**Visit note: motorised hand prosthesis controlled by muscle signals**

The customer is a rehabilitation laboratory. Wearers think of a hand movement, electrodes on the forearm pick up the muscle signals, and the laboratory's software sorts them. It wants a complete right-forearm prosthesis: hand, socket and control unit. It takes five a year, fits each to one wearer from a scan, and does its own adjustment and repairs.

The first wearer's limb ends 140 mm below the elbow and is 73 mm across the elbow bones. The sound arm measures 450 mm from elbow to straight fingertip and the sound hand 200 mm. Match both within 10 mm. The palm may be 100 mm wide, thumb aside. All that is worn may weigh 1.1 kg.

What it must do:
- move each finger alone, and swing the thumb from beside the palm to opposite the fingers;
- close a finger fully within 1.5 s;
- hold a full half-litre bottle, 0.5 kg and 60 mm across;
- pinch with 4 N;
- survive a 50 N knock anywhere on hand or forearm;
- run a two-hour session on one battery;
- let the wearer stop all movement with the other hand.

It must take what they already own: 7.2 V, 800 mAh packs (62 x 29 x 14.5 mm), three electrodes (27 x 18 x 9.5 mm) and a 40-pin controller module (52 x 26 mm) that runs their software.

Use is indoors, but the limb sweats. During trials the module is connected to a mains-powered computer, so the wearer needs 4 kV separation to IEC 60601-1.

Price aim: €3,000 a set for parts and shop work, with any tooling shared among one year's five sets.

The designer's answer:

**What the arm has to carry**

The limb's end, 140 mm below the elbow, and a 200 mm hand leave 110 mm of forearm between them. The bottle weighs 4.9 N. If the thumb opposes the four fingers alone, it carries half, 2.45 N. The 4 N pinch acts on a fingertip pad 78 mm from its knuckle, so it needs 312 N mm there. A 50 N knock on a straight fingertip, 200 mm out, puts 10 N m on the wrist.

**Where five motors go**

Each digit needs its own drive. A 16 mm gearmotor doesn't fit in a finger 14.6 mm thick. The 110 mm of forearm would hold the motors, but then every cord would cross the wrist, and taking the hand off would mean restringing it. So four motors lie side by side in the palm, 17 to 19 mm apart. They take up 70 mm of a palm about 89 mm wide. The fifth sits in the thumb's swinging block, and a servo turns that block.

**Cords instead of links**

Rigid links would bend a finger's joints in a fixed ratio, and it would touch a bottle at one or two places. One cord over all the joints lets the others go on closing after one is stopped, so the finger wraps round. Cord also gives reduction. Coupled one to one to the knuckle, the motor's 0.17 N m would pinch with 170 / 78 = 2.2 N. The cord winds at 2.6 mm radius and pulls at 6.4 mm on the knuckle, which multiplies the torque by 2.5.

The cord is 0.6 mm braided UHMWPE, because it turns round pins of 2 and 3 mm, where steel wire would soon fatigue. Its arms fall from 6.4 mm at the knuckle to 3.5 and 1.3 mm, as the pad's levers do. Otherwise the end joint would curl first in a pinch.

One half of the cord bends the digit and the other straightens it. They don't travel equally, so a sprung lever takes up the difference. Its sheave moves 2 x 17.9 x sin 8° = 5 mm. It acts only on the straightening half; on the bending half it would let the grip yield.

**Motor, spool and shaft**

The pinch needs 312 N mm plus about 13 for the return spring, so 325 / 6.4 = 51 N of cord. If friction takes a quarter, that is 68 N at the spool, or 0.18 N m. The motor gives 0.17 N m at 0.5 A and 0.25 N m at its 0.69 A limit, so a firm pinch uses some of the short-term reserve. At the limit the cord pulls 250 / 2.6 = 96 N, and the structure is sized for that.

The bending strand pulls 11.8 mm out from the motor's face. At 65 N that would put 0.77 N m of bending on a 3 mm shaft, so the spool's free end runs in a 5 x 8 x 2.5 ball bearing. Once a grip is made, the current falls to 0.2 A, and the winding then makes 0.2² x 4.2 = 0.17 W. That current alone gives 0.43 x (0.2 - 0.11) = 0.04 N m, so the gears' friction must hold the rest. If it doesn't, the current must rise.

**A thumb that swings**

The bottle's 2.45 N acts 97 mm from the swing axis and asks 0.24 N m. The micro servo is rated at 0.25. It drives the block through an 8 mm aluminium adapter that runs in the frame, and a steel pin carries the wrist end, so the servo's own bearing sees little but torque. The swing is 99°.

**Printed bones, metal where cord rubs**

Fourteen kinds of piece are plastic housings or links. Moulds at even €2,000 each would cost €28,000, against €15,000 for the whole year's sets. They are printed in ABS instead, which lets pockets and cord channels be as intricate as needed. Print accuracy isn't enough for hinges, so all pin holes are reamed. Root and middle segments are printed on their backs, so that tongue and fork lie along the layers.

Sheaves are turned brass, hinge pins and rods stainless steel, spools aluminium. The four motors hang on one bent 1.5 mm aluminium angle. Five ribs lead the cords' pull to the knuckles. At the back of each joint the fork ends in lobes on which the next segment rests when straight, so a backward knock doesn't load the cord.

**Two sockets, one for the skin**

A suction liner would lie between skin and electrodes. Instead the inner socket has two ears that close to 62 mm above the 73 mm elbow bones. A slit makes a spring leaf of each, 3.3 mm thick. The outer socket carries hand, battery and control box. Both are printed in PA12 from the scan, so a new wearer needs no mould or plaster cast, and the hand stays the same for everyone.

Sweat and air leave the inner socket through a spout and a one-way valve on the underside. A 2.5 mm drain empties the wrist adapter.

**Board, leads and the way to stop**

The 80 x 90 mm board doesn't fit inside the forearm, which is at most about 77 mm across inside ahead of the limb. It goes in a box of 85 x 99 x 34 mm on the socket. Three dual bridges limit each motor's current. A rocker switch on the box cuts all drives; it sits 2 mm below the surface, clear of a table. The computer lead has a bought 4 kV isolator.

Six cores for each motor and three for the servo make 33. They leave through the back of the hand in two ribbons with inline plugs. The thumb's cores have a loose loop in the palm for its swing. The electrode leads have two spare turns, so that the inner socket can be drawn out. No two sockets on the board take the same plug.

**Putting it together**

Fingers are built from the tip inwards. The motors go into the frame from the back as one unit, then levers, sheaves and their two rods, the fingers and the thumb. The cords are strung and knotted on a hollow screw in each fingertip, which later takes up 5 mm of stretch with the covers on. Palm and back covers close the hand. It is screwed to the wrist adapter from inside the socket, and the inner socket follows.

The price of this is that the hand comes off only after the valve and the inner socket are out.

**Check against the brief**

- Arm and hand length: met, 140 + 110 + 200 = 450 mm, hand 200 mm.
- Palm width: met, 89 mm.
- Mass: met by estimate, 980 g (hand 430, the rest 550).
- Separate movements and thumb swing: met.
- Closing: met, 430° of spool at 430°/s is 1.0 s.
- Bottle: to be tested. The servo has only 5% in hand at its rating, and the thumb's own weight comes out of that. Its 30 g motor alone, 25 mm from the axis, takes over half. The rest must be added up, and a stronger servo chosen if the sum passes 0.25 N m.
- Pinch: to be tested. Rated torque gives about 3.9 N after friction, the current limit 5.7 N. That suits pens and cups, not tight lids.
- 50 N knock: missed on bent fingers and at the thumb. Pushed sideways at the pad the thumb gives way at 0.62 / 0.104 = 6.0 N, and with no clutch a hard blow reaches the servo's gears. Before release a slip clutch that catches again only in its old position must go between servo and block, set above the bottle's 0.24 N m plus the thumb's weight and below the servo's 0.62. The model doesn't have this clutch yet. It may need more room than the adapter has now, and a blow that drives the thumb to the end of its swing has to be tested. On a bent finger a push on the pad puts 50 x 78 / 6.4 = 609 N on the cord, against 96 N from the motor, so all five cord drives, the thumb's included, need slip clutches too. A backward push on a straight fingertip puts an estimated 20 to 30 MPa on the printed lobes, and up to 10,000 / (2 x 18.4) = 272 N on each wrist screw. Both, and knocks on the box, are to be tested.
- Two hours: to be tested. The pack holds 5.8 Wh; electronics at 1.2 W and five held grips at 0.17 W take 2.05 W, so 2.8 h. The servo's current while it holds the thumb against a load comes on top and shortens this, as does frequent hard gripping. With the bottle it is about 1.3 x 0.24 / 0.62 = 0.5 A, or 3.6 W, which with the 2.05 W empties the pack in an hour. The laboratory has yet to say how long loads are held.
- Stop: the switch cuts all drives. It lies on the underside of the forearm, so the other hand's reach is to be tested.
- Separation: met by the isolator's rating.
- Their packs, electrodes and module: all fitted.
- Sweat: drained from the socket, but neither hand nor control box is sealed. Their circuit boards still need a protective coating.
- Price: not costed; parts and shop work have to be added up against the €3,000. Printing without moulds, stock motors and one shared hand design serve it.

The hold of the ears on the elbow is unproven and must be fitted to each wearer.

design.py (build123d, millimetres) builds the pieces and their assembly, and ends with product, the parts list, where each made piece names the folder of its shop programs. Part 1 of 4:

FILE: design.py
"""Myoelectric prosthesis for a right forearm: a tendon-driven hand, its socket and its control box.

Hand frame: x from the wrist face to the fingertips, y towards the palm side, z towards the thumb.
"""
import math
from collections import namedtuple

from build123d import *


FOREARM_RISE, WRIST_HEIGHT = 20, 260
DIGITS = ("index", "middle", "ring", "little", "thumb")
CLOSED = dict(index=0.499, middle=0.521, ring=0.509, little=0.488, thumb=0.093)  # share of each digit's stroke
SPOOL_TURN = dict(index=430, middle=430, ring=430, little=430, thumb=270)  # 7.5 and 4.7 rad
FLEXION = {name: (90, 80, 55) for name in DIGITS[:4]} | {"thumb": (82, 80)}  # each hinge's stroke in free motion, from the root out
BENT = {name: [stroke * CLOSED[name] for stroke in FLEXION[name]] for name in DIGITS}
SPRUNG = {name: BENT["thumb" if name == "thumb" else "ring"] for name in DIGITS}  # the four fingers' springs are drawn alike
HINGE_RANGE = 90  # what each hinge can do when the others are held by what the hand grips
THUMB_OPEN, THUMB_SWING = 70, (-9, 90)
BOTTLE_AT, BOTTLE_R, BOTTLE_LEAN, BOTTLE_FOOT, BOTTLE_LIFT = (90, 56.7, 0), 30, 10, 70, 230

# ---- Digits
KNUCKLES = dict(index=(101, 30), middle=(101, 10), ring=(95.5, -10), little=(88.5, -30))  # x, z
ROOT, MIDDLE, TIP, THUMB_TIP = 45, 28, 26, 38
PIN, PRESS, RUN, LEAD_IN, KNURL_L = 3, 0.05, 0.2, 0.4, 2.5
PRESS_HOLE, RUN_HOLE = PIN - PRESS, PIN + RUN
KNUCKLE_PIN_L, LONG_PIN_L, PIVOT_L = 18, 38, 8
PULLER, PULLER_L, PULLER_DRILL, PULLER_DRILL_L = 1.6, 3.5, 1.25, 4.5  # thread for the screw that draws a pin out of a blind seat
TONGUE_BACK, TONGUE_W, FORK_GAP, CHEEK_R, SHOULDER, CREASE = 6.9, 9.4, 10, 7, 7.35, 1.4
# Each cheek ends in a lobe at the back. When the hinge is straight, the next segment lies on the lobe's land, well out from the pin
LAND_FROM, LAND_SLOPE, LAND_GAP, LOBE_NOSE_R, LOBE_BACK_R, LOBE_BACK = (6.9, -0.3), 20, 0.05, 1.5, 3, (-7.6, -5.8)
# A hinge: its pin, the tongue's radius, the lobes' length, the tendon's arm, the middle of the keeper that the bending strand passes under, and the return spring's
# wire, outside diameter and preload in degrees. The arms fall towards the tip as a pad's levers do, so that a pinch is in balance
Hinge = namedtuple("Hinge", "pin tongue lobe arm keeper wire coil preload")
KNUCKLE = Hinge(PIN, 6.9, 11.5, 6.4, (9.8, 4.2), 0.6, 10.5, 15)
MIDDLE_JOINT = Hinge(PIN, 6.3, 10, 3.5, (5.4, 3.2), 0.5, 7.5, 15)
END_JOINT = Hinge(2, 6.3, 10, 1.3, (3.9, 0), 0.4, 7.5, 15)
THUMB_JOINT = Hinge(PIN, 6.3, 10, 1.8, (3.6, 2.6), 0.45, 7.5, 15)
HINGES = {name: (KNUCKLE, MIDDLE_JOINT, END_JOINT) for name in DIGITS[:4]} | {"thumb": (KNUCKLE, THUMB_JOINT)}
COIL_TURNS, COIL_GAP, COIL_PLAY, LONG_LEG, SHORT_LEG, LEG_Z, LEG_HOLE = 3, 0.02, 0.5, 10.5, 6.5, -4.55, 1.6
TENDON, CHANNEL, KEEPER_L = 0.6, 1.6, 8
OVER_PIN = (PIN + TENDON) / 2
NOSE_PIN_Z, TURN_PIN_Y, TIP_FLOOR = -2.5, 2.3, -2.9  # an end segment's short keeper clears the spring; a second pin turns both strands to the knot
# The knot sits on a hollow screw, which runs stiff in an insert. Each turn outward takes up 1.4 of the loop, 5 in all
ADJUSTER, ADJUSTER_PITCH, ADJUSTER_L, ADJUSTER_BORE, ADJUSTER_HEAD, ADJUSTER_RELIEF, ADJUSTER_SEAT = 4, 0.7, 6, 1.5, (5.5, 2), (3.1, 1.2), -6.8
Wheel = namedtuple("Wheel", "arm d width")
SHEAVE, KNUCKLE_SHEAVE = Wheel(MIDDLE_JOINT.arm, 8.8, 2.6), Wheel(KNUCKLE.arm, 13.8, 2)
SHEAVE_BORE, SHEAVE_RIM, SHEAVE_PLAY = 3.1, 0.25, 0.4
SHEAVE_SLOT, SHEAVE_ROOM = SHEAVE.width + SHEAVE_PLAY, SHEAVE.d + TENDON  # the gap round the rim is too narrow for the cord
# Tendon channels on the palm side and at the back: x and the y of floor and roof, at each end
ROOT_CHANNELS = [((7, 1.6, 3.6), (39, 1.3, 4.8)), ((7, -6.3, -4.5), (39, -4.7, -1.9))]
MIDDLE_CHANNELS = [((3, 0.5, 2.3), (22, 0.5, 2.3)), ((2, -4.1, -2.5), (22, -3.2, -1))]
EYE_D, EYE_FLOOR_D, EYE_Y, EYE_END = 4.6, 2.4, 4.2, 2  # threading eyes over the tendon channels
ROOT_EYES, MIDDLE_EYES, KNOT_X, THUMB_KNOT_X = (14, 32), (14,), 12.5, 21
# Sections: x, back, palm side, width, corner radius
ROOT_ROWS = [(SHOULDER, -7.3, 7.3, 17.6, 6.2), (16, -7.1, 7.1, 16.6, 6), (27, -7, 7, 16.2, 6), (38, -7.3, 7.2, 17.2, 6.1),
             (45, -7.3, 7.2, 17.6, 6.2), (56, -7, 7, 16.6, 6)]
MIDDLE_ROWS = [(SHOULDER, -7.1, 7.1, 16.8, 6), (14, -7, 7, 16.4, 6), (21, -7.2, 7.1, 17, 6), (28, -7.2, 7.1, 17.4, 6.1), (39, -6.9, 6.9, 16.4, 6)]
TIP_ROWS = [(SHOULDER, -7, 7.1, 16.4, 5.8), (12, -7, 7.1, 16.2, 6), (18, -6.4, 6.5, 14.8, 5.8), (22.5, -5.2, 4.9, 11.8, 4.6),
            (25, -3.6, 2.8, 7.6, 2.9), (TIP, -2, 0.9, 3.6, 1.3)]
THUMB_TIP_ROWS = [(SHOULDER, -7.2, 7.2, 17, 6), (15, -7.4, 8.8, 18, 6.5), (23, -7, 8.4, 17, 6.5), (31, -5.6, 5.4, 13.6, 5),
                  (36, -4, 2.2, 8.6, 2.8), (THUMB_TIP, -2.4, 0, 3.8, 1.1)]
TIP_FACET, THUMB_FACET = ((18.3, 4.2), 21), ((29.5, 4), 30)  # middle and slope of the flat under the pad
PAD_L, PAD_W, PAD_T = 13, 9, 1.5

# ---- Palm. Outlines: x, z, corner radius
BACK_Y, BACK_SEAM, PALM_SEAM, PALM_Y, WALL, PLAY = -17, -8, 5.6, 27.6, 1.8, 0.3
KNUCKLE_FACE, CHEEK_W = 8, 4.6
FORK_W = FORK_GAP + 2 * CHEEK_W
NOTCH_X, NOTCH_Z = 43, 15.3
ULNAR_SIDE = [(0, -35, 5), (54, -40.3, 20), (64.5, -44.2, 6)]
RADIAL_SIDE = [(76, 45.2, 6), (NOTCH_X, 39.2, 40), (0, 28.5, 5)]
STEPS = [(80.5, -40.6, 4), (80.5, -19.5, 1.5), (87.5, -16.5, 3), (87.5, 0.5, 1.5), (93, 3.5, 3), (93, 41, 5)]
HOOD_EDGE = [(87.5, -40.4, 4), (95.5, -12, 150), (100.5, 12, 100), (100.5, 40.4, 4)]
FRAME_PLAN = [*ULNAR_SIDE, *STEPS, *RADIAL_SIDE]
BACK_PLAN = [*ULNAR_SIDE, *HOOD_EDGE, *RADIAL_SIDE]
COVER_PLAN = [*ULNAR_SIDE, *STEPS, RADIAL_SIDE[0], (NOTCH_X, 39.2, 3), (NOTCH_X, NOTCH_Z, 1), (0, NOTCH_Z, 4)]
COVER_LEVELS = [(PALM_SEAM, 0, 0), (12, 0, 0), (18, 0, 0.8), (22.5, 0.3, 3), (25.6, 1.5, 6), (PALM_Y, 4, 9.5)]  # y, sides drawn in, steps drawn back
COVER_EDGES = [1, 1, 1, 0, 0, 0, 0, 0, 0.7, 0.5, 0.2, 0.5, 0.8]  # how much of that rounding each edge takes
HOOD_SLANT, HOOD_PROFILE = 11, [(63, BACK_Y, 120), (85, -14.8, 12), (102, -8.6, 0)]  # square to the line of the knuckles
COVER_SCREWS = [(76, 41.2), (66, -40.2), (4.8, 11), (4.8, -30.2)]
SCREW_BOSS, PALM_SEAT_Y, BACK_SCREW_L, PALM_SCREW_L = 7.4, 26, 14, 25
GUSSET = [(8, -30), (29, -36.1), (45, -37.4)]  # inner edge of the side wall where it grows out of the wrist
WINDOW_X, WINDOW_Z = (9.5, 24), (-25.5, 0.5)
SLITS = [(68, 18, 10, 18), (63, -1, 10, 18), (57, -20, 10, 15), (57, -35, 5, 0)]  # in the back: x and z of each one's start, its length, and its panel's width
SLIT_W, SLIT_DEPTH = 0.8, 1.6
SLIT_BACKING = 1.2  # a rib inside the back cover keeps this wall round each slit
THENAR, THENAR_R, THENAR_H = (57, 25), 45, 1.6
HOLLOW, HOLLOW_R, HOLLOW_H = (43, -10), 110, 2
VALLEYS, VALLEY_R, VALLEY_FALL = [(59, -18.5), (66, 1.5)], 16, 3  # between the mounds under the fingers: where each starts, and its slope
STEP_SLIT, STEP_SLIT_L, STEP_SLIT_SLANT = (87, 24.6, 3), 4.5, 25
STEP_SLIT_LEAN = 35  # it leans inward, and so passes right through the step's steep wall
THUMB_SLOT_X, THUMB_SLOT_TOP = (18, 25), 24  # the thumb's leads sweep along it as the thumb swings
M2_CLEAR, M3_CLEAR, M4_CLEAR, M3_INSERT, M4_INSERT, PILOT_22, PILOT_29 = 2.4, 3.4, 4.5, 4, 5, 1.75, 2.3

# ---- Digit drives
MOTOR_D, MOTOR_L, GEARHEAD_L, MOTOR_PILOT, MOTOR_HOLES, SHAFT_L, SHAFT_FLAT = 16, 34, 14, 6, 5.5, 13, 1
MOTOR_X, MOTOR_Y, MOTOR_Z, MOTOR_SCREW_HOLE = 60, -6.3, (26, 8, -11, -28), 2.2
ENCODER_L, ENCODER_D, TERMINAL_Y, TERMINAL_L, CORE = 5, 10, 6.4, 2, 0.8
SPOOL_AT, SPOOL_D, SPOOL_CORE, SPOOL_FLANGE, SPOOL_BAY, SPOOL_HUB, SPOOL_SHOULDER = 3.9, 10, 4.6, 0.8, 1.8, 4.4, (6, 0.2)
SPOOL_BODY, WINDING_R = 2 * (SPOOL_FLANGE + SPOOL_BAY) + SPOOL_HUB, (SPOOL_CORE + TENDON) / 2
BAYS = {side: (SPOOL_BODY + side * (SPOOL_HUB + SPOOL_BAY)) / 2 for side in (-1, 1)}  # middles of the straightening and the bending strand's bays
SET_SCREW, SET_SCREW_AT, ANCHOR_R, ANCHOR_D = 2.5, SPOOL_BODY / 2, 3.1, 1.3
BEARING_BORE, BEARING_D, BEARING_W, BEARING_SPLIT = 5, 8, 2.5, 6.4  # MR85ZZ, on the spool's free end
STUB_D, STUB_AT = BEARING_BORE + 0.006, SPOOL_BODY + SPOOL_SHOULDER[1]  # m5
SPOOL_L, BEARING_AT = STUB_AT + BEARING_W, SPOOL_AT + STUB_AT
BEND_SIDE, STRAND_Z = dict(index=1, middle=1, ring=1, little=-1, thumb=1), 2.5  # the bending strand leaves its spool on the side of its knuckle
DECK = (2, 3.8)
LEVER_PIVOT, LEVER_AXLE, LEVER_W, LEVER_SWING, AXLE_L = (51.2, 7.6), (17.9, -1.3), 6.4, 8, 6
LEVER_HEEL, LEVER_TOE, LEVER_TOP, LEVER_SHOULDER, LEVER_EYE = -3.2, 11.5, 3.4, 14, 3.5
LEVER_RISE = LEVER_PIVOT[1] - DECK[1]
LEVER_LANE = (-STRAND_Z - LEVER_W / 2 - PLAY, -STRAND_Z + LEVER_W / 2 + PLAY)
SHEAVE_LANE = (STRAND_Z - SHEAVE_SLOT / 2, STRAND_Z + SHEAVE_SLOT / 2)
LEAD_SHEAVE_AT = (MOTOR_X + SPOOL_AT + BAYS[1] + SHEAVE.arm, 7.3)
SPRING_AT, SPRING_D, SPRING_WIRE, SPRING_COILS, SPRING_FITTED, SPRING_FREE = 7, 3.2, 0.4, 8, 6, 9.6
ROD_L, ROD_HOLE, ROD_NOSE, ROD_PLAY = 75, 3.1, (1.6, 1.5), 0.5  # pushed in by hand, and captive between the walls of the palm cover
RIB_X, RIB_TOP, RIB_SPAN = (45, 53, 78.3), (13, 10.6), 73
BRACKET_T, BRACKET_R, BRACKET_FOOT, BRACKET_Z, FLANGE_END = 1.5, 1.5, -12.8, (-36.3, 34), 65.2
FLANGE_NOTCH = (64.2, 3.6)  # floor and width; passes a straightening strand and its sheave
TAB_Z, TAB_W, TAB_END, TAB_HOLE_X = [(a + b) / 2 for a, b in zip(MOTOR_Z, MOTOR_Z[1:])], 5, 71, 67.5
PLATE_X, PLATE_T, PLATE_R, PLATE_FOOT_T = MOTOR_X + BEARING_AT, 3, 6, 2.5
TIE_W, TIE_T, TIE_Y, TIE_BAR, BUNDLE_AT, BUNDLE = 2.5, 1, -4.6, (10.1, 12.3), (14.9, -13), 5.2  # strain relief of the hand's leads

# ---- Thumb base. The block's frame: x as the hand's, y out from the swing axis
THUMB_AXIS, THUMB_ROOT_AT = (19.5, 27), (51, 35)
BLOCK_X, BLOCK_W, BLOCK_SEAM, BLOCK_END = (4.5, 42.5), 22, 12, (46, 51)
BLOCK_BEVEL, FORK_LUG = 3.5, ((42, 47.5), (31, 36), 1.2)
THUMB_MOTOR_AT, THUMB_LEVER_AT, GUIDE_PIN_AT, GUIDE_Z, CHUTE_SLANT, FORK_FLOOR = (14.5, 8), (31.3, 23.8), (39.8, 22.8), 1.4, 46, 7.6
THUMB_SHEAVE_AT, THUMB_PLATE_Y = (24.5, THUMB_MOTOR_AT[1] - SPOOL_AT - BAYS[1] + SHEAVE.arm), THUMB_MOTOR_AT[1] - BEARING_AT
THUMB_PLATE_END, THUMB_PLATE_SCREWS, THUMB_LEADS_AT, LEVER_ROOM = 36, [(32, -2.6), (32, 2.6)], (21.3, -7.3), 36.9
BLOCK_SCREWS = [(x, z) for x in (8, 39.2) for z in (-7.7, 7.7)]
LUG_T, LUG_R, PIVOT_DEPTH, BLOCK_FORK_W = 4, 5, 4.3, 18.4
SERVO_X, SERVO_Z, SERVO_W, SERVO_FLANGE_X, SERVO_HOLES = (47.5, 50, 76.5), (-17.6, 6), 12, (53.5, 55.1), (-19.8, 8.2)
HORN_X, HORN_D, HORN_FLATS = (37.7, 42.7, 47.3), 8, 4  # flats in the carrier, then a journal in the frame
HORN_TANG, HORN_L, HORN_SOCKET, HORN_BORE = HORN_X[1] - HORN_X[0], HORN_X[2] - HORN_X[0], 2.8, 3.6  # its bore goes on past the teeth, for the broach's chips
SPLINE_D, SPLINE_ROOT, SPLINE_DRILL, SPLINE_TEETH = 4.8, 4.3, 4.35, 20  # the 20T spline of micro servos
JOURNAL_X, JOURNAL_R, JOURNAL_BORE = (NOTCH_X + PLAY, 47), 5.8, 8.1

# ---- Wrist and socket. Sections: x, middle y, middle z, half width, half height
WRIST_AXIS, WRIST_PAD, WRIST_WALL, WRIST_BLOCK, WRIST_PCD, WRIST_PILOT = (6, -13), 0.4, 8.5, 27.6, 26, 10
ADAPTER_CHAMFER, SMALL_CHAMFER = 0.5, 0.3
ADAPTER_D, ADAPTER_FLANGE, ADAPTER_SPIGOT, ADAPTER_L, ADAPTER_BORE, ADAPTER_WEB = 42, 3.6, 37.5, 18, 34, 6
BOND_GROOVES, BOND_GROOVE_W, BOND_GROOVE_D = (10, 14), 2, 36.3
DRAIN_D, DRAIN_AT = 2.5, 7.1  # empties the adapter's cup to the palm side
SOCKET_WALL = 2.5
SOCKET_ROWS = [(-4, 6, -13, 22.5, 22.5), (-14, 5.5, -13.5, 26, 26.3), (-30, 4.3, -13.8, 29.6, 30.4), (-55, 2.3, -12.8, 34.2, 35.6),
               (-85, 0, -11.6, 38.4, 40), (-120, -2.8, -10.8, 40.8, 41.6), (-160, -6, -10, 41.4, 41.6), (-200, -9.2, -9.2, 41.8, 41.7),
               (-245, -12.8, -8.3, 45.5, 41.9), (-290, -16.4, -7.4, 43, 42.1)]  # its ears stand off, so that those of the inner socket can spread
LINER_ROWS = [(-108, -1.8, -11, 6, 6), (-111, -2.1, -11, 14, 14), (-118, -2.6, -10.8, 21.5, 21.5), (-130, -3.6, -10.6, 26.2, 26.2),
              (-146, -4.9, -10.3, 29, 29), (-162, -6.2, -10, 32.2, 32.3), (-180, -7.6, -9.6, 36, 36.2), (-198, -9, -9.2, 38.7, 38.9),
              (-220, -10.8, -8.8, 38.8, 39), (-245, -12.8, -8.3, 39.7, 39.1), (-295, -16.8, -7.3, 39.9, 39.3)]  # its mouth fits the outer socket
# x, and how far each ear closes in there: 62 apart above the elbow's condyles, which are 73 across, so that the arm hangs on them
CONDYLE_GRIP = [(-254, 2.5), (-262, 5.5), (-267, 5), (-272, 3)]
# A slit under each ear makes a leaf spring of it, which spreads under about 17 N. It ends at this x and z
EAR_SLIT, EAR_SLIT_W, EAR_WALL = (-200, -27), 3, 3.3
# A spout leads air and sweat from the inner socket's tip to a valve on the underside of the arm
VENT_X, VENT_ANGLE, VENT_FALL, VENT_D, NIPPLE_D, SPOUT_D, SPOUT_L = -104, 325, 5, 4, 11, 9, 36
VALVE_SEAT, VALVE_D, VALVE_L, VALVE_HEAD, VALVE_SQUEEZE = 39.6, 5, 10, (9, 1.4), 0.3
TAPE_X, TAPE_T, PATCH_X, PATCH_Z, WRAP_L = (-31, -14), 0.4, (-134, -109), (-34, 6), 20
TRIM_LINE = [(-176, 50, 0), (-181, 25, 22), (-236, -3, 60), (-254, -6, 20), (-268, -4, 6), (-268, -22, 12), (-246, -38, 25), (-238, -66, 0)]  # x, z, radius
LINER_RIM, RIM_R = 3, 1
ELECTRODE, ELECTRODE_X, ELECTRODE_ANGLES, ELECTRODE_FACE_R, ELECTRODE_TILT = (27, 18, 9.5), -145, (135, 15, 290), 25, 10.5
MOUNT_WALL, MOUNT_T, MOUNT_AT, MOUNT_SQUEEZE = 2, 4, 2.5, 0.5
MOUNT_INSIDE = (ELECTRODE[0] - MOUNT_SQUEEZE, ELECTRODE[1] - MOUNT_SQUEEZE, 3 - MOUNT_SQUEEZE / 2)  # length, width, corner; grips the electrode
MOUNT_OUTSIDE = (ELECTRODE[0] + 2 * MOUNT_WALL, ELECTRODE[1] + 2 * MOUNT_WALL, 3 + MOUNT_WALL)
LINER_SCREW_X, LINER_SCREW_ANGLES, LINER_SCREW_R, LINER_BOSS_R = -170, (50, 170, 290), 41.2, 38
LINER_WAY, LINER_TAPER = (-1, -0.08, 0.02), 2  # the way it is drawn out
COUNTERSINK = 6.72  # ISO 10642 M3
ELECTRODE_PLUG = ((8, 16), (-2.3, 2.3), (6.7, 8.9))  # small enough to pass the grommet
LOOP_X, LOOP_AXIS, LOOP_R, LOOP_TURNS = (-92, -82), (12, -14), 15, 2  # spare lead that lets the inner socket be drawn right out
BATTERY_AT, BATTERY_ALONG, BATTERY_OUT = (-69, -35, -19.5), (0.96, 0.26, 0.04), (0.26, -0.94, -0.2)
CRADLE, CRADLE_BODY, CRADLE_STEP, BATTERY, BATTERY_CROWN = (73, 37, 17), (70, 34), 8, (62, 29, 14.5), 40
CONTACTS, CONTACT_D, CUP_D, CUP_L = [(-12, -4), (-12, 4)], 3, 1.6, 2
FUSE, POTTING = (21, 5.5, 1), ((-17, 11), (-8, 9), 4.5)  # a strap fuse on the plus contact, and the resin over it and both joints
LEAD_JOINTS = {1: (CONTACTS[1][0] + FUSE[0] - 4, CONTACTS[1][1], -CRADLE[2] - FUSE[2]), -1: (*CONTACTS[0], -CRADLE[2] - CUP_L)}
BATTERY_LEAD, SWITCH_LEAD, SIGNAL_LEAD = 1.8, 1.6, 1.6  # AWG 20, AWG 22, and an electrode's three cores
OUTLET, POWER_PLUG = (-72, 88), (-126, 133)  # x and angle round the socket
XT60 = (24, 16, 8)  # plug and socket, mated

# ---- Control box: x along the arm, z out from the socket
BOX_AT, BOX_ROLL, BOX, BOX_WALL, BOX_R = (-184, -44, -37), 134, (85, 99, 34), 2, 3
RESET_HOLE, RESET_D, POWER_HOLE, SIGNAL_HOLE = (-13.5, -4.5), 17, (27, 7.5), (-15, -35.5)
POWER_HOLE_SIZE = (11, 8.6)  # passes the battery lead's plug
HARNESS_WINDOW = (-38, 38, 10.5, 26)
BOARD, BOARD_R, BOARD_Z, BOARD_HOLES = (80, 90, 1.6), 2, 9, [(x, y) for x in (-35.5, 35.5) for y in (-40.5, 40.5)]
BASE_SCREWS, BASE_DOWELS, BOX_SCREW_Z = (-17, 22), (-25, 8), 5.2
DOWEL_D, DOWEL_HOLE, DOWEL_SLOT, BASE_SCREW_HOLE = 3.7, 4, 5, 3.6  # the middle dowel locates the box, the outer one clocks it in a slot; screw holes ISO 273 coarse
BOX_SCREWS = [((-25, -BOX[1] / 2), (0, -1)), ((25, -BOX[1] / 2), (0, -1)), ((-BOX[0] / 2, 35.5), (-1, 0))]  # their blocks lie clear of the leads under the board
SWITCH_AT, SWITCH_WELL, WELL_WALL = (8, 23), (27, 16.4, 7), 1.6  # x, z on the lower side; the rocker lies 2 under the surface, clear of a table
MODULE, MODULE_ROWS, MODULE_STAND, USB_Z = (52, 26, 1.6), 22.86, 7, 21.2
# No two of the board's sockets take the same plug. Those of the drives and the electrodes are JST PUD, which lock: place, turn, ways, and the tie that takes a pull
Socket = namedtuple("Socket", "at turn ways tie")
DRIVE_SOCKETS, SIGNAL_SOCKET = [Socket((20, -9), 90, 18, (35, -3)), Socket((20, 28), 90, 16, (35, 28))], Socket((-32, -24.5), 0, 10, (-22.5, -37))
PUD_PITCH, PUD_H, TIE_HOLE = 2, 12.7, 3
TIE_HOLES = [(socket.tie[0], socket.tie[1] + side * (BUNDLE + TIE_T) / 2) for socket in (*DRIVE_SOCKETS, SIGNAL_SOCKET) for side in (-1, 1)]
BATTERY_SOCKET, BATTERY_SOCKET_TURN, POWER_PITCH, POWER_PIN_HOLE, POWER_SOCKET_H = POWER_HOLE, -90, 3.96, 1.7, 16.5  # JST VH, with its plug in
SWITCH_SOCKET, SWITCH_PITCH, SWITCH_SOCKET_H = (8, 14), 2.5, 9.8  # JST XH, with its plug in

X, Y, Z = Vector(1, 0, 0), Vector(0, 1, 0), Vector(0, 0, 1)
CUT = Mode.SUBTRACT


# ---------------------------------------------------------------- sketches and features
def sin(angle):
    return math.sin(math.radians(angle))


def cos(angle):
    return math.cos(math.radians(angle))


def outline(corners):
    """A flat face through corners (u, v, radius)."""
    spots, bends = [Vector(u, v) for u, v, _ in corners], []
    for before, here, after, (_, _, r) in zip(spots[-1:] + spots, spots, spots[1:] + spots, corners):
        a, b = (before - here).normalized(), (after - here).normalized()
        half = math.acos(a.dot(b)) / 2
        bends.append((here + a * r / math.tan(half), here + (a + b).normalized() * (r / math.sin(half) - r), here + b * r / math.tan(half), r))
    edges = []
    for (start, middle, end, r), following in zip(bends, bends[1:] + bends):
        if r:
            edges.append(Edge.make_three_point_arc(start, middle, end))
        edges.append(Edge.make_line(end, following[0]))
    return Face(Wire(edges))


def oblong(us, vs, r=0.0):
    (u0, u1), (v0, v1) = sorted(us), sorted(vs)
    return outline([(u0, v0, r), (u1, v0, r), (u1, v1, r), (u0, v1, r)])


def both(size):
    return -size / 2, size / 2


def drawn_in(corners, amounts):
    """The corners of an anticlockwise outline whose edges have moved inward by these amounts."""
    spots = [Vector(u, v) for u, v, _ in corners]
    amounts = amounts if isinstance(amounts, list) else [amounts] * len(spots)
    inward = [Z.cross(b - a).normalized() for a, b in zip(spots, spots[1:] + spots)]
    moved = []
    for k, (u, v, r) in enumerate(corners):
        m, n, p, q = inward[k - 1], inward[k], amounts[k - 1], amounts[k]
        turn = m.X * n.Y - m.Y * n.X
        moved.append((u + (p * n.Y - q * m.Y) / turn, v + (q * m.X - p * n.X) / turn, max(r - math.copysign(min(p, q), turn), 0.6)))
    return moved


def level(y):
    """The plane of the palm at height y; its coordinates are the hand's x and z."""
    return Plane.XZ.offset(-y)


def slab(xs, ys, zs, r=0.0, mode=Mode.ADD):
    """A rectangular pad or pocket, its corners rounded about z."""
    extrude(Plane.XY.offset(zs[0]) * oblong(xs, ys, r), zs[1] - zs[0], dir=Z, mode=mode)


def blade(face, zs, mode=Mode.ADD):
    """A pad or pocket with this outline, between two heights."""
    extrude(Pos(0, 0, min(zs)) * face, max(zs) - min(zs), dir=Z, mode=mode)


def sheave_way(at, angle, length):
    """The room round a sheave, and the straight way on which it goes in."""
    r = SHEAVE_ROOM / 2
    return Pos(*at) * Rot(0, 0, angle) * outline([(-r, -r, r - 0.05), (length, -r, 0), (length, r, 0), (-r, r, r - 0.05)])


def boss(at, way, d, length, mode=Mode.ADD):
    with Locations(Plane(at, z_dir=way)):
        Cylinder(d / 2, length, align=(Align.CENTER, Align.CENTER, Align.MIN), mode=mode)


def bore(at, way, d, depth, lead=0.0):
    """A hole from a point along a direction, with a lead-in chamfer if asked."""
    boss(at, way, d, depth, CUT)
    if lead:
        with Locations(Plane(at, z_dir=way)):
            Cone(d / 2 + lead, d / 2, lead, align=(Align.CENTER, Align.CENTER, Align.MIN), mode=CUT)


def turned(profile, mode=Mode.ADD):
    """A body of revolution about z, from corners (r, z) or (r, z, radius)."""
    revolve(Plane.XZ * outline([(*corner, 0)[:3] for corner in profile]), Axis.Z, mode=mode)


# ---------------------------------------------------------------- digits
def segment_sections(rows):
    return [Plane.YZ.offset(x) * oblong((back, front), both(width), r) for x, back, front, width, r in rows]


def coil_rise(hinge, angle):
    """How far a return spring's short leg lies above its long one when the hinge is bent so far."""
    return (hinge.wire + COIL_GAP) * (COIL_TURNS + angle / 360)


def tongue(hinge):
    """The inner half of a hinge at the origin."""
    r, side, floor = hinge.tongue, -TONGUE_W / 2, LEG_Z + coil_rise(hinge, HINGE_RANGE) + hinge.wire / 2 + 0.1
    with BuildPart() as seat:  # of the return spring: a groove round a hub, a slot for the short leg, and room for the long one to swing
        boss((0, 0, side), Z, hinge.coil + 2 * COIL_PLAY, floor - side)
        slab((0, SHORT_LEG + PLAY), (-hinge.coil / 2, -hinge.coil / 2 + hinge.wire + COIL_PLAY), (side, floor))
        slab((-CHEEK_R, -1), (-hinge.coil / 2 - PLAY, CHEEK_R), (side, LEG_Z + hinge.wire / 2 + PLAY))
        bore((0, 0, side), Z, hinge.coil - 2 * (hinge.wire + COIL_PLAY), TONGUE_W)
    with BuildPart() as half:
        extrude(outline([(-r, -TONGUE_BACK, r - 0.1), (SHOULDER, -TONGUE_BACK, 0), (SHOULDER, r, 0), (-r, r, r - 0.1)]), TONGUE_W / 2, both=True)
        chamfer([edge for edge in half.edges().filter_by(Plane.XY) if edge.center().X < SHOULDER - 0.1], 0.7)
        add(seat.part, mode=CUT)
        bore((0, 0, TONGUE_W / 2), -Z, hinge.pin + RUN, TONGUE_W, LEAD_IN)
    return half.part


def leg_hole(place, hinge):
    """Takes the long leg of the return spring, in the floor of the fork at this place"""
    mouth = Plane(place * Pos(-CHEEK_R, (LEG_HOLE - hinge.coil) / 2, LEG_Z))
    bore(mouth.origin, -mouth.x_dir, LEG_HOLE, LONG_LEG - CHEEK_R + 1)


def land(x):
    return LAND_FROM[1] - (x - LAND_FROM[0]) * sin(LAND_SLOPE) / cos(LAND_SLOPE)


def cheek_end(hinge):
    """Corners of a fork's end about its pin: the stop's lobe at the back, round towards the palm."""
    return [(hinge.lobe, LOBE_BACK[1], LOBE_BACK_R), (hinge.lobe, land(hinge.lobe), LOBE_NOSE_R), (*LAND_FROM, 0), (LAND_FROM[0], CHEEK_R, CHEEK_R - 0.2)]


def scoops(hinge):
    """The rooms beside a tongue in which the fork's lobes nest."""
    end = hinge.lobe + PLAY
    scoop = outline([(CHEEK_R, land(CHEEK_R) + LAND_GAP, 0), (CHEEK_R, -12, 0), (end, -12, 0), (end, land(end) + LAND_GAP, LOBE_NOSE_R)])
    for side in (-1, 1):
        blade(scoop, (side * TONGUE_W / 2, side * 12), CUT)


def eye(x, side):
    with Locations(Plane((x, side * EYE_Y, 0), z_dir=Y * side)):
        Cone(EYE_FLOOR_D / 2, EYE_D / 2 + 0.2, 3.6, align=(Align.CENTER, Align.CENTER, Align.MIN), mode=CUT)


def link_segment(length, rows, eyes, channels, hinge, wheel, next_hinge):
    keeper_x, keeper_y = hinge.keeper
    with BuildPart() as segment:
        loft(segment_sections(rows))
        waste = [(0, -12, 0), (0, LOBE_BACK[0], 0), *cheek_end(next_hinge), (-1, CHEEK_R, 0), (-1, 12, 0), (12, 12, 0), (12, -12, 0)]
        extrude(Pos(length, 0) * outline(waste), 12, both=True, mode=CUT)
        fork = [(0, -10, 0), (20, -10, 0), (20, CHEEK_R + CREASE, 0), (-2 * CREASE, CHEEK_R + CREASE, 0), (0, CHEEK_R - CREASE, 0)]
        blade(Pos(length - CHEEK_R, 0) * outline(fork), both(FORK_GAP), CUT)
        scoops(hinge)
        add(tongue(hinge))
        # pocket of the sheave, slits over both strands, and their channels
        r = (wheel.d + TENDON) / 2
        blade(outline([(-8, -r, 0), (r, -r, r - 2), (r, r, 0), (-8, r, 0)]) if r < TONGUE_BACK else oblong((-8, r), both(16)), both(wheel.width + SHEAVE_PLAY), CUT)
        slab((-8, keeper_x), (keeper_y - 1, 8), both(CHANNEL), mode=CUT)
        slab((-8, 4), (-8, 0), both(CHANNEL), mode=CUT)
        for (x0, floor0, roof0), (x1, floor1, roof1) in channels:
            blade(outline([(x0, floor0, 0), (x1, floor1, 0), (x1, roof1, 0), (x0, roof0, 0)]), both(CHANNEL), CUT)
        for x in eyes:
            for side in (-1, 1):
                eye(x, side)
                bore((x, side * EYE_Y, 0), Y * -side, EYE_FLOOR_D, EYE_Y - EYE_END)
        bore((keeper_x, keeper_y, KEEPER_L / 2 + 1), -Z, PRESS_HOLE, 15)
        leg_hole(Pos(length, 0), next_hinge)
        bore((length, 0, 9), -Z, next_hinge.pin - PRESS, 19, 0.8)
    return segment.part


def facet_plane(facet):
    (x, y), slope = facet
    return Plane((x, y, 0), x_dir=(cos(slope), -sin(slope), 0), z_dir=(sin(slope), cos(slope), 0))


def turn_pin_at(knot_x):
    return knot_x - OVER_PIN, TURN_PIN_Y


def end_segment(rows, facet, hinge, knot_x):
    (nose_x, nose_y), (turn_x, turn_y), seat = hinge.keeper, turn_pin_at(knot_x), (knot_x, ADJUSTER_SEAT, 0)
    roof, end = turn_y + OVER_PIN + CHANNEL / 2, knot_x + CHANNEL / 2
    with BuildPart() as segment:
        loft(segment_sections(rows))
        extrude(facet_plane(facet) * oblong((-11, 16), both(24)), 8, mode=CUT)
        scoops(hinge)
        add(tongue(hinge))
        # both strands pass under one steel pin and over another, and so bear nowhere on the plastic
        way = [(-8, TIP_FLOOR, 0), (nose_x + 1, TIP_FLOOR, 2), (turn_x, turn_y - 1, 0), (end, turn_y - 1, 0), (end, roof, 2), (turn_x - 1.5, roof, 2),
               (nose_x, nose_y, 0), (nose_x, 8, 0), (-8, 8, 0)]
        blade(outline(way), both(CHANNEL), CUT)
        bore((nose_x, nose_y, TONGUE_W / 2), -Z, PRESS_HOLE, TONGUE_W, SMALL_CHAMFER)
        bore((turn_x, turn_y, KEEPER_L / 2 + 1), -Z, PRESS_HOLE, 15)
        bore((turn_x, turn_y, 0), Y, EYE_FLOOR_D, 8)  # threading eye
        bore(seat, -Y, ADJUSTER_HEAD[0] + 0.5, 1)
        bore(seat, Y, M4_INSERT, ADJUSTER_L + 0.6)
        bore(seat, Y, EYE_FLOOR_D, turn_y - ADJUSTER_SEAT)
    return segment.part


def make_root_segment():
    return link_segment(ROOT, ROOT_ROWS, ROOT_EYES, ROOT_CHANNELS, KNUCKLE, KNUCKLE_SHEAVE, MIDDLE_JOINT)


def make_middle_segment():
    return link_segment(MIDDLE, MIDDLE_ROWS, MIDDLE_EYES, MIDDLE_CHANNELS, MIDDLE_JOINT, SHEAVE, END_JOINT)


def make_tip_segment():
    return end_segment(TIP_ROWS, TIP_FACET, END_JOINT, KNOT_X)


def make_thumb_tip():
    return end_segment(THUMB_TIP_ROWS, THUMB_FACET, THUMB_JOINT, THUMB_KNOT_X)


def return_spring(hinge, angle):
    """A torsion spring as it sits in a hinge that is bent so far. Bending winds it up; its coils are drawn as a ring"""
    r, rise, wall = (hinge.coil - hinge.wire) / 2, coil_rise(hinge, angle), hinge.wire + 2 * COIL_GAP
    with BuildPart() as spring:
        with BuildSketch(Plane.XY.offset(-wall / 2)):
            Circle(r + wall / 2)
            Circle(r - wall / 2, mode=CUT)
        extrude(amount=rise + wall)
        boss((0, -r, 0), -X, hinge.wire, LONG_LEG)
        boss((r * sin(angle), -r * cos(angle), rise), (cos(angle), sin(angle), 0), hinge.wire, SHORT_LEG)
    return spring.part


def make_knuckle_spring():
    return return_spring(KNUCKLE, SPRUNG["index"][0])


def make_middle_spring():
    return return_spring(MIDDLE_JOINT, SPRUNG["index"][1])


def make_end_spring():
    return return_spring(END_JOINT, SPRUNG["index"][2])


def make_thumb_knuckle_spring():
    return return_spring(KNUCKLE, SPRUNG["thumb"][0])


def make_thumb_end_spring():
    return return_spring(THUMB_JOINT, SPRUNG["thumb"][1])


def make_pad():
    with BuildPart() as pad:
        with BuildSketch():
            SlotOverall(PAD_L, PAD_W)
        extrude(amount=PAD_T)
    return pad.part


def grooved_wheel(wheel):
    """A sheave whose flared groove takes a cord that runs in askew."""
    floor, side = wheel.arm - TENDON / 2, wheel.width / 2
    half = [(SHEAVE_BORE / 2, side - SMALL_CHAMFER), (SHEAVE_BORE / 2 + SMALL_CHAMFER, side), (wheel.d / 2, side), (wheel.d / 2, side - SHEAVE_RIM), (floor, TENDON / 2)]
    with BuildPart() as sheave:
        turned(half + [(r, -z) for r, z in half[::-1]])
    return sheave.part


def make_sheave():
    return grooved_wheel(SHEAVE)


def make_knuckle_sheave():
    return grooved_wheel(KNUCKLE_SHEAVE)


def puller_pin(length):
    """Its outer end has a straight knurl, which isn't drawn, and a thread by which it is drawn out again"""
    with BuildPart() as pin:
        boss((0, 0, 0), Z, PIN, length)
        chamfer(pin.edges().filter_by(GeomType.CIRCLE), SMALL_CHAMFER)
        bore((0, 0, length), -Z, PULLER, PULLER_L)
        bore((0, 0, length), -Z, PULLER_DRILL, PULLER_DRILL_L)
    return pin.part


def make_knuckle_pin():
    return puller_pin(KNUCKLE_PIN_L)


def make_long_knuckle_pin():
    return puller_pin(LONG_PIN_L)


def make_thumb_pivot():
    return puller_pin(PIVOT_L)


def make_tendon_adjuster():
    """Its head has a straight knurl, which isn't drawn"""
    (head_d, head_h), (neck_d, neck_l), r, c = ADJUSTER_HEAD, ADJUSTER_RELIEF, ADJUSTER / 2, LEAD_IN
    with BuildPart() as adjuster:
        turned([(0, -ADJUSTER_L), (r - c, -ADJUSTER_L), (r, c - ADJUSTER_L), (r, -neck_l), (neck_d / 2, -neck_l), (neck_d / 2, 0), (head_d / 2, 0), (head_d / 2, head_h), (0, head_h)])
        for z, way in ((head_h, -Z), (-ADJUSTER_L, Z)):
            bore((0, 0, z), way, ADJUSTER_BORE, ADJUSTER_L, SMALL_CHAMFER)
    return adjuster.part


def make_tendon_knot():
    """Tied in the tendon's own two ends, whose pull seats it on the adjuster."""
    with BuildPart() as knot:
        turned([(0, 0), (1.9, 0), (2.8, 1.4, 1.2), (1.7, 3, 1.2), (0, 3)])
        for way in ((0.9, 0.3, 0.3), (0.8, -0.45, 0.4)):  # the two cut ends
            boss((0, 0, 1.4), way, 1.1, 6.5)
    return knot.part


# ---------------------------------------------------------------- palm
def hood(inset):
    """All that lies inside the back's surface: flat from the wrist, then sloping over the knuckles."""
    profile = [(-30, BACK_Y + inset, 0), *((s, y + inset, r) for s, y, r in HOOD_PROFILE), (HOOD_PROFILE[-1][0], 0, 0), (-30, 0, 0)]
    with BuildPart() as roof:
        extrude(Rot(0, HOOD_SLANT, 0) * outline(profile), 80, both=True)
    return roof.part


def make_back_cover():
    with BuildPart() as room:
        extrude(level(BACK_SEAM + 1) * outline(drawn_in(BACK_PLAN, WALL)), 12, dir=-Y)
        add(hood(WALL + 0.2), mode=Mode.INTERSECT)
        for x, z in COVER_SCREWS:
            bore((x, 0, z), -Y, SCREW_BOSS, 20)
    with BuildPart() as cover:
        extrude(level(BACK_SEAM) * outline(BACK_PLAN), 12, dir=-Y)
        add(hood(0), mode=Mode.INTERSECT)
        outer = [face for face in cover.faces() if face.normal_at().Y < -0.5]
        rim = [edge for face in outer for edge in face.edges() if sum(edge in other.edges() for other in outer) == 1]
        fillet(rim, 1.5)
        add(room.part, mode=CUT)
        extrude(level(BACK_Y) * oblong(WINDOW_X, WINDOW_Z, 1), 3, dir=Y, mode=CUT)
        for x, z, length, width in SLITS:  # the slits border shallow panels over the drives
            floor, side = BACK_Y + SLIT_DEPTH, SLIT_W / 2 + SLIT_BACKING
            slab((x - SLIT_BACKING, x + length + SLIT_BACKING), (floor, floor + SLIT_BACKING), (z - side, z + side))
            slab((x, x + length), (BACK_Y, floor), (z - SLIT_W / 2, z + SLIT_W / 2), mode=CUT)
            if width:
                panel = outline([(x, BACK_Y, 0), (x + length + 4, BACK_Y, 0), (x + length + 4, BACK_Y + 0.9, 0), (x, BACK_Y + 0.7, 0)])
                extrude(Plane.XY.offset(z) * panel, width, dir=-Z, mode=CUT)
        for x, z in COVER_SCREWS:
            boss((x, BACK_Y, z), Y, SCREW_BOSS - 1.2, 4)
            bore((x, BACK_Y, z), Y, M3_CLEAR, 10, LEAD_IN)
    return cover.part


def cover_sections(wall):
    """The palm cover's outlines from the seam up to the palm's face; with a wall, those of the room inside."""
    sections = []
    for y, sides, back in COVER_LEVELS:
        corners = [(x - back * (k in range(3, 9)), z, r) for k, (x, z, r) in enumerate(COVER_PLAN)]
        share = (y - PALM_SEAM) / (PALM_Y - PALM_SEAM)
        height = y - (wall + 0.2) * share - (1 - share) if wall else y
        sections.append(level(height) * outline(drawn_in(corners, [wall + (sides * (1 - 0.3 * wall)) * edge for edge in COVER_EDGES])))
    return sections


def wrist_block(play=0.0):
    """The frame's wrist wall, which stands through the palm cover."""
    (y, z), half = WRIST_AXIS, WRIST_BLOCK / 2 + play
    return Plane.YZ.offset(-WRIST_PAD) * outline([(BACK_SEAM, z - half, 0), (y + half, z - half, 3), (y + half, z + half, 3), (BACK_SEAM, z + half, 0)])


def make_palm_cover():
    hollow = (HOLLOW[0], PALM_Y - HOLLOW_H + HOLLOW_R, HOLLOW[1])
    with BuildPart() as room:
        loft(cover_sections(WALL))
        with Locations(hollow):
            Sphere(HOLLOW_R + WALL, mode=CUT)
        for x, z in COVER_SCREWS:
            bore((x, 0, z), Y, SCREW_BOSS - 1, 30)
        for x, z in COVER_SCREWS[2:]:  # collars that keep the wall whole under the two sunk heads at the wrist
            bore((x, PALM_SEAT_Y - WALL, z), Y, SCREW_BOSS + WALL, 5)
        for x, side in ((LEAD_SHEAVE_AT[0], -1), (LEVER_PIVOT[0], 1)):  # ribs that keep the rods in, where wall or boss stands too far off
            blade(oblong((x - 2, x + 2), (0, PALM_Y)), (side * (ROD_L / 2 + ROD_PLAY), side * 50), CUT)
    with BuildPart() as cover:
        loft(cover_sections(0))
        with BuildPart() as thenar:
            with Locations((THENAR[0], PALM_Y + THENAR_H - THENAR_R, THENAR[1])):
                Sphere(THENAR_R)
            slab((0, 120), (-80, PALM_Y - 0.1), both(200), mode=CUT)
        with Locations(hollow):
            Sphere(HOLLOW_R, mode=CUT)
        for x, z in VALLEYS:
            bore((x, PALM_Y + VALLEY_R + 0.05, z), (cos(VALLEY_FALL), -sin(VALLEY_FALL), 0), 2 * VALLEY_R, 20)
        add(room.part, mode=CUT)
        extrude(Pos(*STEP_SLIT) * Rot(0, -STEP_SLIT_SLANT, 0) * Rot(90 - STEP_SLIT_LEAN, 0, 0) * oblong(both(STEP_SLIT_L), both(SLIT_W)), 8, both=True, mode=CUT)
        for x, z in COVER_SCREWS:
            boss((x, PALM_SEAT_Y - 8, z), Y, SCREW_BOSS - 1.4, 8)
            bore((x, PALM_SEAT_Y, z), Y, SCREW_BOSS - 1, 3)
            bore((x, PALM_SEAT_Y, z), -Y, M3_CLEAR, 22, LEAD_IN)
        for x, z in KNUCKLES.values():  # ways of the bending strands
            slab((x - KNUCKLE_FACE - 6, x), (PALM_SEAM, 11.5), (z - 4.7, z + 4.7), mode=CUT)
        extrude(wrist_block(PLAY), WRIST_WALL + 1, dir=X, mode=CUT)
        slab((NOTCH_X - 2, JOURNAL_X[1] + PLAY), (PALM_SEAM, PALM_Y - 2), (NOTCH_Z - 4, THUMB_AXIS[1] + 10.6), mode=CUT)  # servo wall
        slab((JOURNAL_X[1], SERVO_X[2] + PLAY), (PALM_SEAM, THUMB_AXIS[0] + SERVO_W / 2 + PLAY), [THUMB_AXIS[1] + z for z in SERVO_Z], mode=CUT)  # servo
        x0, x1 = THUMB_SLOT_X
        way = [(x0, 0, 0), (NOTCH_X, 0, 0), (NOTCH_X, 21, 0), (34, 12, 3), (x1, 12, 3), (x1, THUMB_SLOT_TOP, 3), (x0, THUMB_SLOT_TOP, 3)]
        extrude(Plane.XY.offset(NOTCH_Z - 4) * outline(way), 5, dir=Z, mode=CUT)  # way of the thumb's leads
    return cover.part


def wrist_screws():
    y, z = WRIST_AXIS
    return [(y + WRIST_PCD / 2 * cos(angle), z + WRIST_PCD / 2 * sin(angle)) for angle in (45, 135, 225, 315)]


def knuckle_holes():
    """Mouth, direction and depth of the knuckle pins' holes: one through index and middle from the thumb side, two from the other."""
    (x, index_z), (_, middle_z), *others = KNUCKLES.values()
    return [((x, 0, index_z + FORK_W / 2), -Z, index_z - middle_z + FORK_W), *(((x, 0, z - FORK_W / 2), Z, FORK_W) for x, z in others)]


def knuckle_cheek(z0, z1, x):
    with BuildPart() as cheek:
        root = -KNUCKLE_FACE + PLAY
        profile = [(-15, BACK_SEAM, 0), (-1, BACK_SEAM, 0), *cheek_end(KNUCKLE), (root, CHEEK_R, 0), (root, PALM_SEAM, 0), (-15, PALM_SEAM, 0)]
        extrude(Pos(x, 0, z0) * outline(profile), z1 - z0, dir=Z)
        chamfer([edge for edge in cheek.edges().filter_by(Plane.XY) if edge.center().X > x + root + 0.1 and edge.center().Y > BACK_SEAM + 0.01], LEAD_IN)
    return cheek.part


def lanes(lane):
    """From and to in z of a lane beside each finger's motor, from the little finger up."""
    return sorted(sorted(z + BEND_SIDE[name] * offset for offset in lane) for name, z in zip(DIGITS, MOTOR_Z))

def make_palm_frame():
    inner = drawn_in(FRAME_PLAN, [WALL] * 3 + [2.2] * 5 + [WALL] * 4)
    axis_y, axis_z = THUMB_AXIS
    edges = [-RIB_SPAN / 2, *(z for lane in lanes(LEVER_LANE) for z in lane), RIB_SPAN / 2]
    with BuildPart() as bay:  # motor bay, open to the back
        extrude(level(BACK_SEAM) * outline(inner), DECK[0] - BACK_SEAM, dir=Y)
        with BuildPart() as well:  # the deck is open over the leads and the spools
            extrude(level(DECK[0]) * oblong((WRIST_WALL, 25), (-40, NOTCH_Z - WALL), 2), 4, dir=Y)
            slab((LEVER_PIVOT[0] + LEVER_TOE + 0.5, 100), (DECK[0], PALM_SEAM), both(100))
            slab((NOTCH_X + 2.2, 100), (DECK[1], PALM_SEAM), both(100))
            slab((WRIST_WALL, 100), (DECK[1], PALM_SEAM), (-50, NOTCH_Z - WALL))
            extrude(level(DECK[0]) * outline(inner), PALM_SEAM - DECK[0], dir=Y, mode=Mode.INTERSECT)
        slab((0, WRIST_WALL), both(20), both(100), mode=CUT)
        gusset = [*GUSSET, (GUSSET[-1][0], -50), (GUSSET[0][0], -50)]
        extrude(level(BACK_SEAM) * outline([(x, z, 0) for x, z in gusset]), PALM_SEAM - BACK_SEAM, dir=Y, mode=CUT)
        for z in TAB_Z:  # webs that lead the tendons' pull from the ribs into the knuckles
            slab((PLATE_X + PLATE_T + PLAY, 100), (BACK_SEAM, PALM_SEAM), (z - TAB_W / 2, z + TAB_W / 2), mode=CUT)
        for zs in ((-50, edges[1]), (edges[-2], 50)):  # shelves that tie the outer ribs to the side walls
            slab((RIB_X[0], RIB_X[2]), (DECK[0], PALM_SEAM), zs, mode=CUT)
        for x, z in COVER_SCREWS:
            bore((x, BACK_SEAM, z), Y, SCREW_BOSS, 20)
    with BuildPart() as frame:
        extrude(level(BACK_SEAM) * outline(FRAME_PLAN), PALM_SEAM - BACK_SEAM, dir=Y)
        for x, z in KNUCKLES.values():
            add(knuckle_cheek(z + FORK_GAP / 2, z + FORK_GAP / 2 + CHEEK_W, x))
            add(knuckle_cheek(z - FORK_GAP / 2 - CHEEK_W, z - FORK_GAP / 2, x))
        add(bay.part, mode=CUT)
        for x, z in KNUCKLES.values():  # flared slots that bring both strands into the plane of the knuckle's sheave
            face = x - KNUCKLE_FACE
            flare = [(face + 0.5, z - 1.6, 0), (face + 0.5, z + 1.6, 0), (face - 4, z + 3.4, 0), (face - 4, z - 3.4, 0)]
            extrude(level(-4) * outline(flare), 12, dir=Y, mode=CUT)
            leg_hole(Pos(x, 0, z), KNUCKLE)
        # saddle under the motors
        slab((38, 41), (MOTOR_Y + 3, DECK[0]), (-37.5, 37))
        for z in MOTOR_Z:
            bore((37, MOTOR_Y, z), X, MOTOR_D + 0.4, 5)
        # a rib on each side of each tensioner carries both rods, the deck under its toe and the motor bracket
        rib = outline([(RIB_X[0], DECK[0], 0), (RIB_X[2], DECK[0], 0), (RIB_X[2], RIB_TOP[1], 3), (RIB_X[1], RIB_TOP[0], 0), (RIB_X[0], RIB_TOP[0], 0)])
        for z0, z1 in zip(edges[::2], edges[1::2]):
            extrude(Plane.XY.offset(z0) * rib, z1 - z0, dir=Z)
        for zs in lanes(SHEAVE_LANE):  # pockets of the bending strands' sheaves
            blade(sheave_way(LEAD_SHEAVE_AT, 45, 8), zs, CUT)
            slab((LEAD_SHEAVE_AT[0] - SHEAVE.d / 2, RIB_X[2]), (DECK[0], LEAD_SHEAVE_AT[1]), zs, mode=CUT)
        for at in (LEVER_PIVOT, LEAD_SHEAVE_AT):
            for z0, z1 in zip(edges[::2], edges[1::2]):
                bore((*at, z0), Z, ROD_HOLE, z1 - z0, SMALL_CHAMFER)
        for zs in lanes(LEVER_LANE):
            boss((LEVER_PIVOT[0] + SPRING_AT, DECK[1], sum(zs) / 2), Y, SPRING_D - 2 * SPRING_WIRE - 0.5, 1.6)
        for z in TAB_Z:
            bore((TAB_HOLE_X, DECK[0], z), Y, PILOT_22, 7)
        # wrist wall
        extrude(wrist_block(), WRIST_WALL + WRIST_PAD, dir=X)
        boss((0, *WRIST_AXIS), -X, WRIST_PILOT - 0.3, 2.4)
        for y, z in wrist_screws():
            bore((-WRIST_PAD, y, z), X, M4_INSERT, WRIST_WALL + WRIST_PAD)
        eye_z = BUNDLE_AT[1] - 2, BUNDLE_AT[1] + 2  # eye for the tie round the leads
        slab((WRIST_WALL, TIE_BAR[1]), (BACK_SEAM, TIE_Y + 3.4), eye_z)
        slab((WRIST_WALL, TIE_BAR[0]), (TIE_Y - TIE_W / 2 - PLAY, TIE_Y + TIE_W / 2 + PLAY), eye_z, mode=CUT)
        # the thumb swings between a lug at the wrist and a journal in the servo's wall
        lug = [(PALM_SEAM - 1, NOTCH_Z + PLAY, 0), (axis_y + LUG_R, NOTCH_Z + PLAY, 1), (axis_y + LUG_R, axis_z + LUG_R, LUG_R - 0.1),
               (axis_y - LUG_R, axis_z + LUG_R, 4), (PALM_SEAM - 1, 26, 0)]
        extrude(Plane.YZ * outline(lug), LUG_T, dir=X)
        bore((0, axis_y, axis_z), X, PRESS_HOLE, LUG_T, LEAD_IN)
        slab(JOURNAL_X, (DECK[0], axis_y + 4), (axis_z + SERVO_HOLES[0] - 3, axis_z + 10.3))
        boss((JOURNAL_X[0], axis_y, axis_z), X, 2 * JOURNAL_R, JOURNAL_X[1] - JOURNAL_X[0])
        bore((JOURNAL_X[1], axis_y, axis_z), -X, JOURNAL_BORE, JOURNAL_X[1] - JOURNAL_X[0], LEAD_IN)
        for z, (z0, z1) in zip(SERVO_HOLES, ((-3, 1.9), (-1.9, 2.1))):
            slab((NOTCH_X + 1, SERVO_FLANGE_X[0]), (axis_y - 4.5, axis_y + 4), (axis_z + z + z0, axis_z + z + z1))
            bore((SERVO_FLANGE_X[0], axis_y, axis_z + z), -X, PILOT_22, 6)
        for x, z in COVER_SCREWS:
            bore((x, BACK_SEAM, z), Y, M3_INSERT, PALM_SEAM - BACK_SEAM)
        for at, way, depth in knuckle_holes():
            bore(at, way, PRESS_HOLE, depth, LEAD_IN)
        bore((KNUCKLES["ring"][0], 0, -20), -Z, PIN + 0.4, 22)  # the ring finger's pin passes the little finger's fork
    return frame.part


# ---------------------------------------------------------------- drives
def make_gearmotor():
    with BuildPart() as motor:
        boss((0, 0, 0), -X, MOTOR_D, GEARHEAD_L)
        boss((0, 0, 0), -X, MOTOR_D - 0.6, MOTOR_L - ENCODER_L)
        boss((0, 0, 0), -X, 5, MOTOR_L - ENCODER_L + 1.5)  # rear bearing, which carries the encoder
        for z in both(2 * CORE):
            slab((ENCODER_L - MOTOR_L - TERMINAL_L, ENCODER_L - MOTOR_L), (TERMINAL_Y - 0.7, TERMINAL_Y + 0.7), (z - 0.2, z + 0.2))
        boss((0, 0, 0), X, MOTOR_PILOT, 1.2)
        bore((1.2, 0, 0), -X, PIN + 0.02, 7.2)
        for z in (-MOTOR_HOLES, MOTOR_HOLES):
            bore((0, 0, z), -X, 2, 4)
    return motor.part


def make_encoder():
    """A board with two Hall sensors, and the capped magnet on the motor's tail."""
    with BuildPart() as encoder:
        boss((0, 0, 0), -X, MOTOR_D - 1, 1)
        slab((-1, 0), (ENCODER_D / 2, MOTOR_D), both(MOTOR_D), mode=CUT)
        boss((0, 0, 0), -X, ENCODER_D - 1, ENCODER_L)
        for angle in (135, 225):
            extrude(Plane.YZ * Rot(0, 0, angle) * oblong((4, 6.8), both(3)), 3.5, dir=-X)
        bore((0, 0, 0), -X, 5, 1.5)
    return encoder.part


def make_motor_shaft():
    with BuildPart() as shaft:
        boss((-6, 0, 0), X, PIN - 0.03, SHAFT_L + 6)
        slab((SPOOL_AT, SHAFT_L), (-PIN, -SHAFT_FLAT), both(PIN), mode=CUT)
    return shaft.part


def make_spool():
    """A bay for each strand with the hub between them, and a stub for the bearing."""
    r, core, (shoulder_d, _), c = SPOOL_D / 2, SPOOL_CORE / 2, SPOOL_SHOULDER, SMALL_CHAMFER
    bays = [(radius, middle + side * SPOOL_BAY / 2) for middle in BAYS.values() for radius, side in ((r, -1), (core, -1), (core, 1), (r, 1))]
    with BuildPart() as spool:
        turned([(0, 0), (r, 0), *bays, (r, SPOOL_BODY), (shoulder_d / 2, SPOOL_BODY), (shoulder_d / 2, STUB_AT), (STUB_D / 2, STUB_AT),
                (STUB_D / 2, SPOOL_L - c), (STUB_D / 2 - c, SPOOL_L), (0, SPOOL_L)])
        bore((0, 0, 0), Z, PIN, SPOOL_L, c)
        bore((0, 0, SET_SCREW_AT), -Y, SET_SCREW, SPOOL_D)
        bore((0, ANCHOR_R, 0), Z, ANCHOR_D, BAYS[1])  # the tendon's middle lies in this hole, with a knot on each side of the hub
    return spool.part


def bearing_ring(inside, outside):
    with BuildPart() as ring:
        boss((0, 0, 0), X, outside, BEARING_W)
        bore((0, 0, 0), X, inside, BEARING_W)
    return ring.part


def make_bearing_inner():
    return bearing_ring(BEARING_BORE, BEARING_SPLIT - 0.04)


def make_bearing_outer():
    return bearing_ring(BEARING_SPLIT, BEARING_D)


def make_bearing_plate():
    """Carries the four spools' free ends. It bears on the ribs, and the bracket's screws hold its feet."""
    xs, under = (PLATE_X, PLATE_X + PLATE_T), DECK[0] - BRACKET_T
    low, high, foot = MOTOR_Z[-1] - PLATE_R, MOTOR_Z[0] + PLATE_R, MOTOR_Y - PLATE_R
    with BuildPart() as plate:
        extrude(Plane.YZ.offset(PLATE_X) * outline([(foot, low, 4), (DECK[0], low - 2, 0), (DECK[0], high + 2, 0), (foot, high, 4)]), PLATE_T, dir=X)
        for z in TAB_Z:
            slab((2 * TAB_HOLE_X - TAB_END, PLATE_X), (under - PLATE_FOOT_T, under), (z - TAB_W / 2, z + TAB_W / 2))
            bore((TAB_HOLE_X, under, z), -Y, M2_CLEAR, PLATE_FOOT_T)
        for zs in lanes((SHEAVE_LANE[0] - 1.2, SHEAVE_LANE[0])):  # lips that keep the sheaves in their pockets
            slab(xs, (DECK[0], LEAD_SHEAVE_AT[1] - 2), zs)
        for z in MOTOR_Z:
            bore((PLATE_X, MOTOR_Y, z), X, BEARING_D - PRESS, PLATE_T, SMALL_CHAMFER)
    return plate.part


def make_thumb_bearing_plate():
    motor_x, r = THUMB_MOTOR_AT[0], PLATE_R
    with BuildPart() as plate:
        plan = [(motor_x - r, -r, r - 0.1), (THUMB_PLATE_END, -r, 3), (THUMB_PLATE_END, r, 3), (motor_x - r, r, r - 0.1)]
        extrude(level(THUMB_PLATE_Y) * outline(plan), BEARING_W, dir=-Y)
        bore((motor_x, THUMB_PLATE_Y, 0), -Y, BEARING_D - PRESS, BEARING_W, SMALL_CHAMFER)
        for x, z in THUMB_PLATE_SCREWS:
            bore((x, THUMB_PLATE_Y, z), -Y, M2_CLEAR, BEARING_W)
    return plate.part


def make_tensioner():
    """Keeps the straightening strand taut. A lever on a rocker foot: the toe lands on the deck under full pull, the heel keeps the spring captive."""
    heel_y = (-LEVER_RISE - LEVER_HEEL * sin(LEVER_SWING)) / cos(LEVER_SWING)
    toe_y = (-LEVER_RISE + LEVER_TOE * sin(LEVER_SWING)) / cos(LEVER_SWING)
    (axle_x, axle_y), r = LEVER_AXLE, LEVER_EYE
    with BuildPart() as lever:
        profile = [(LEVER_HEEL, heel_y, 0), (LEVER_TOE, toe_y, 0), (LEVER_TOE + 1.7, toe_y + 0.4, 0), (axle_x - 1.5, axle_y - r, 0), (axle_x + r, axle_y - r, r - 0.2),
                   (axle_x + r, axle_y + r, r - 0.2), (LEVER_SHOULDER, LEVER_TOP, 0), (LEVER_HEEL, LEVER_TOP, 3)]
        extrude(outline(profile), LEVER_W / 2, both=True)
        blade(sheave_way(LEVER_AXLE, 0, 8), both(SHEAVE_SLOT), CUT)
        blade(outline([(SPRING_AT + 2.5, LEVER_TOP, 0), (axle_x, 1.5, 0), (axle_x, LEVER_TOP + 1, 0)]), both(SHEAVE_SLOT), CUT)  # way of the strand between the cheeks
        bore((0, 0, -LEVER_W / 2), Z, RUN_HOLE, LEVER_W, LEAD_IN)
        bore((axle_x, axle_y, LEVER_W / 2), -Z, PRESS_HOLE, LEVER_W, SMALL_CHAMFER)
        bore((SPRING_AT, SPRING_FITTED - LEVER_RISE, 0), -Y, SPRING_D + 2 * PLAY, SPRING_FITTED)
    return lever.part
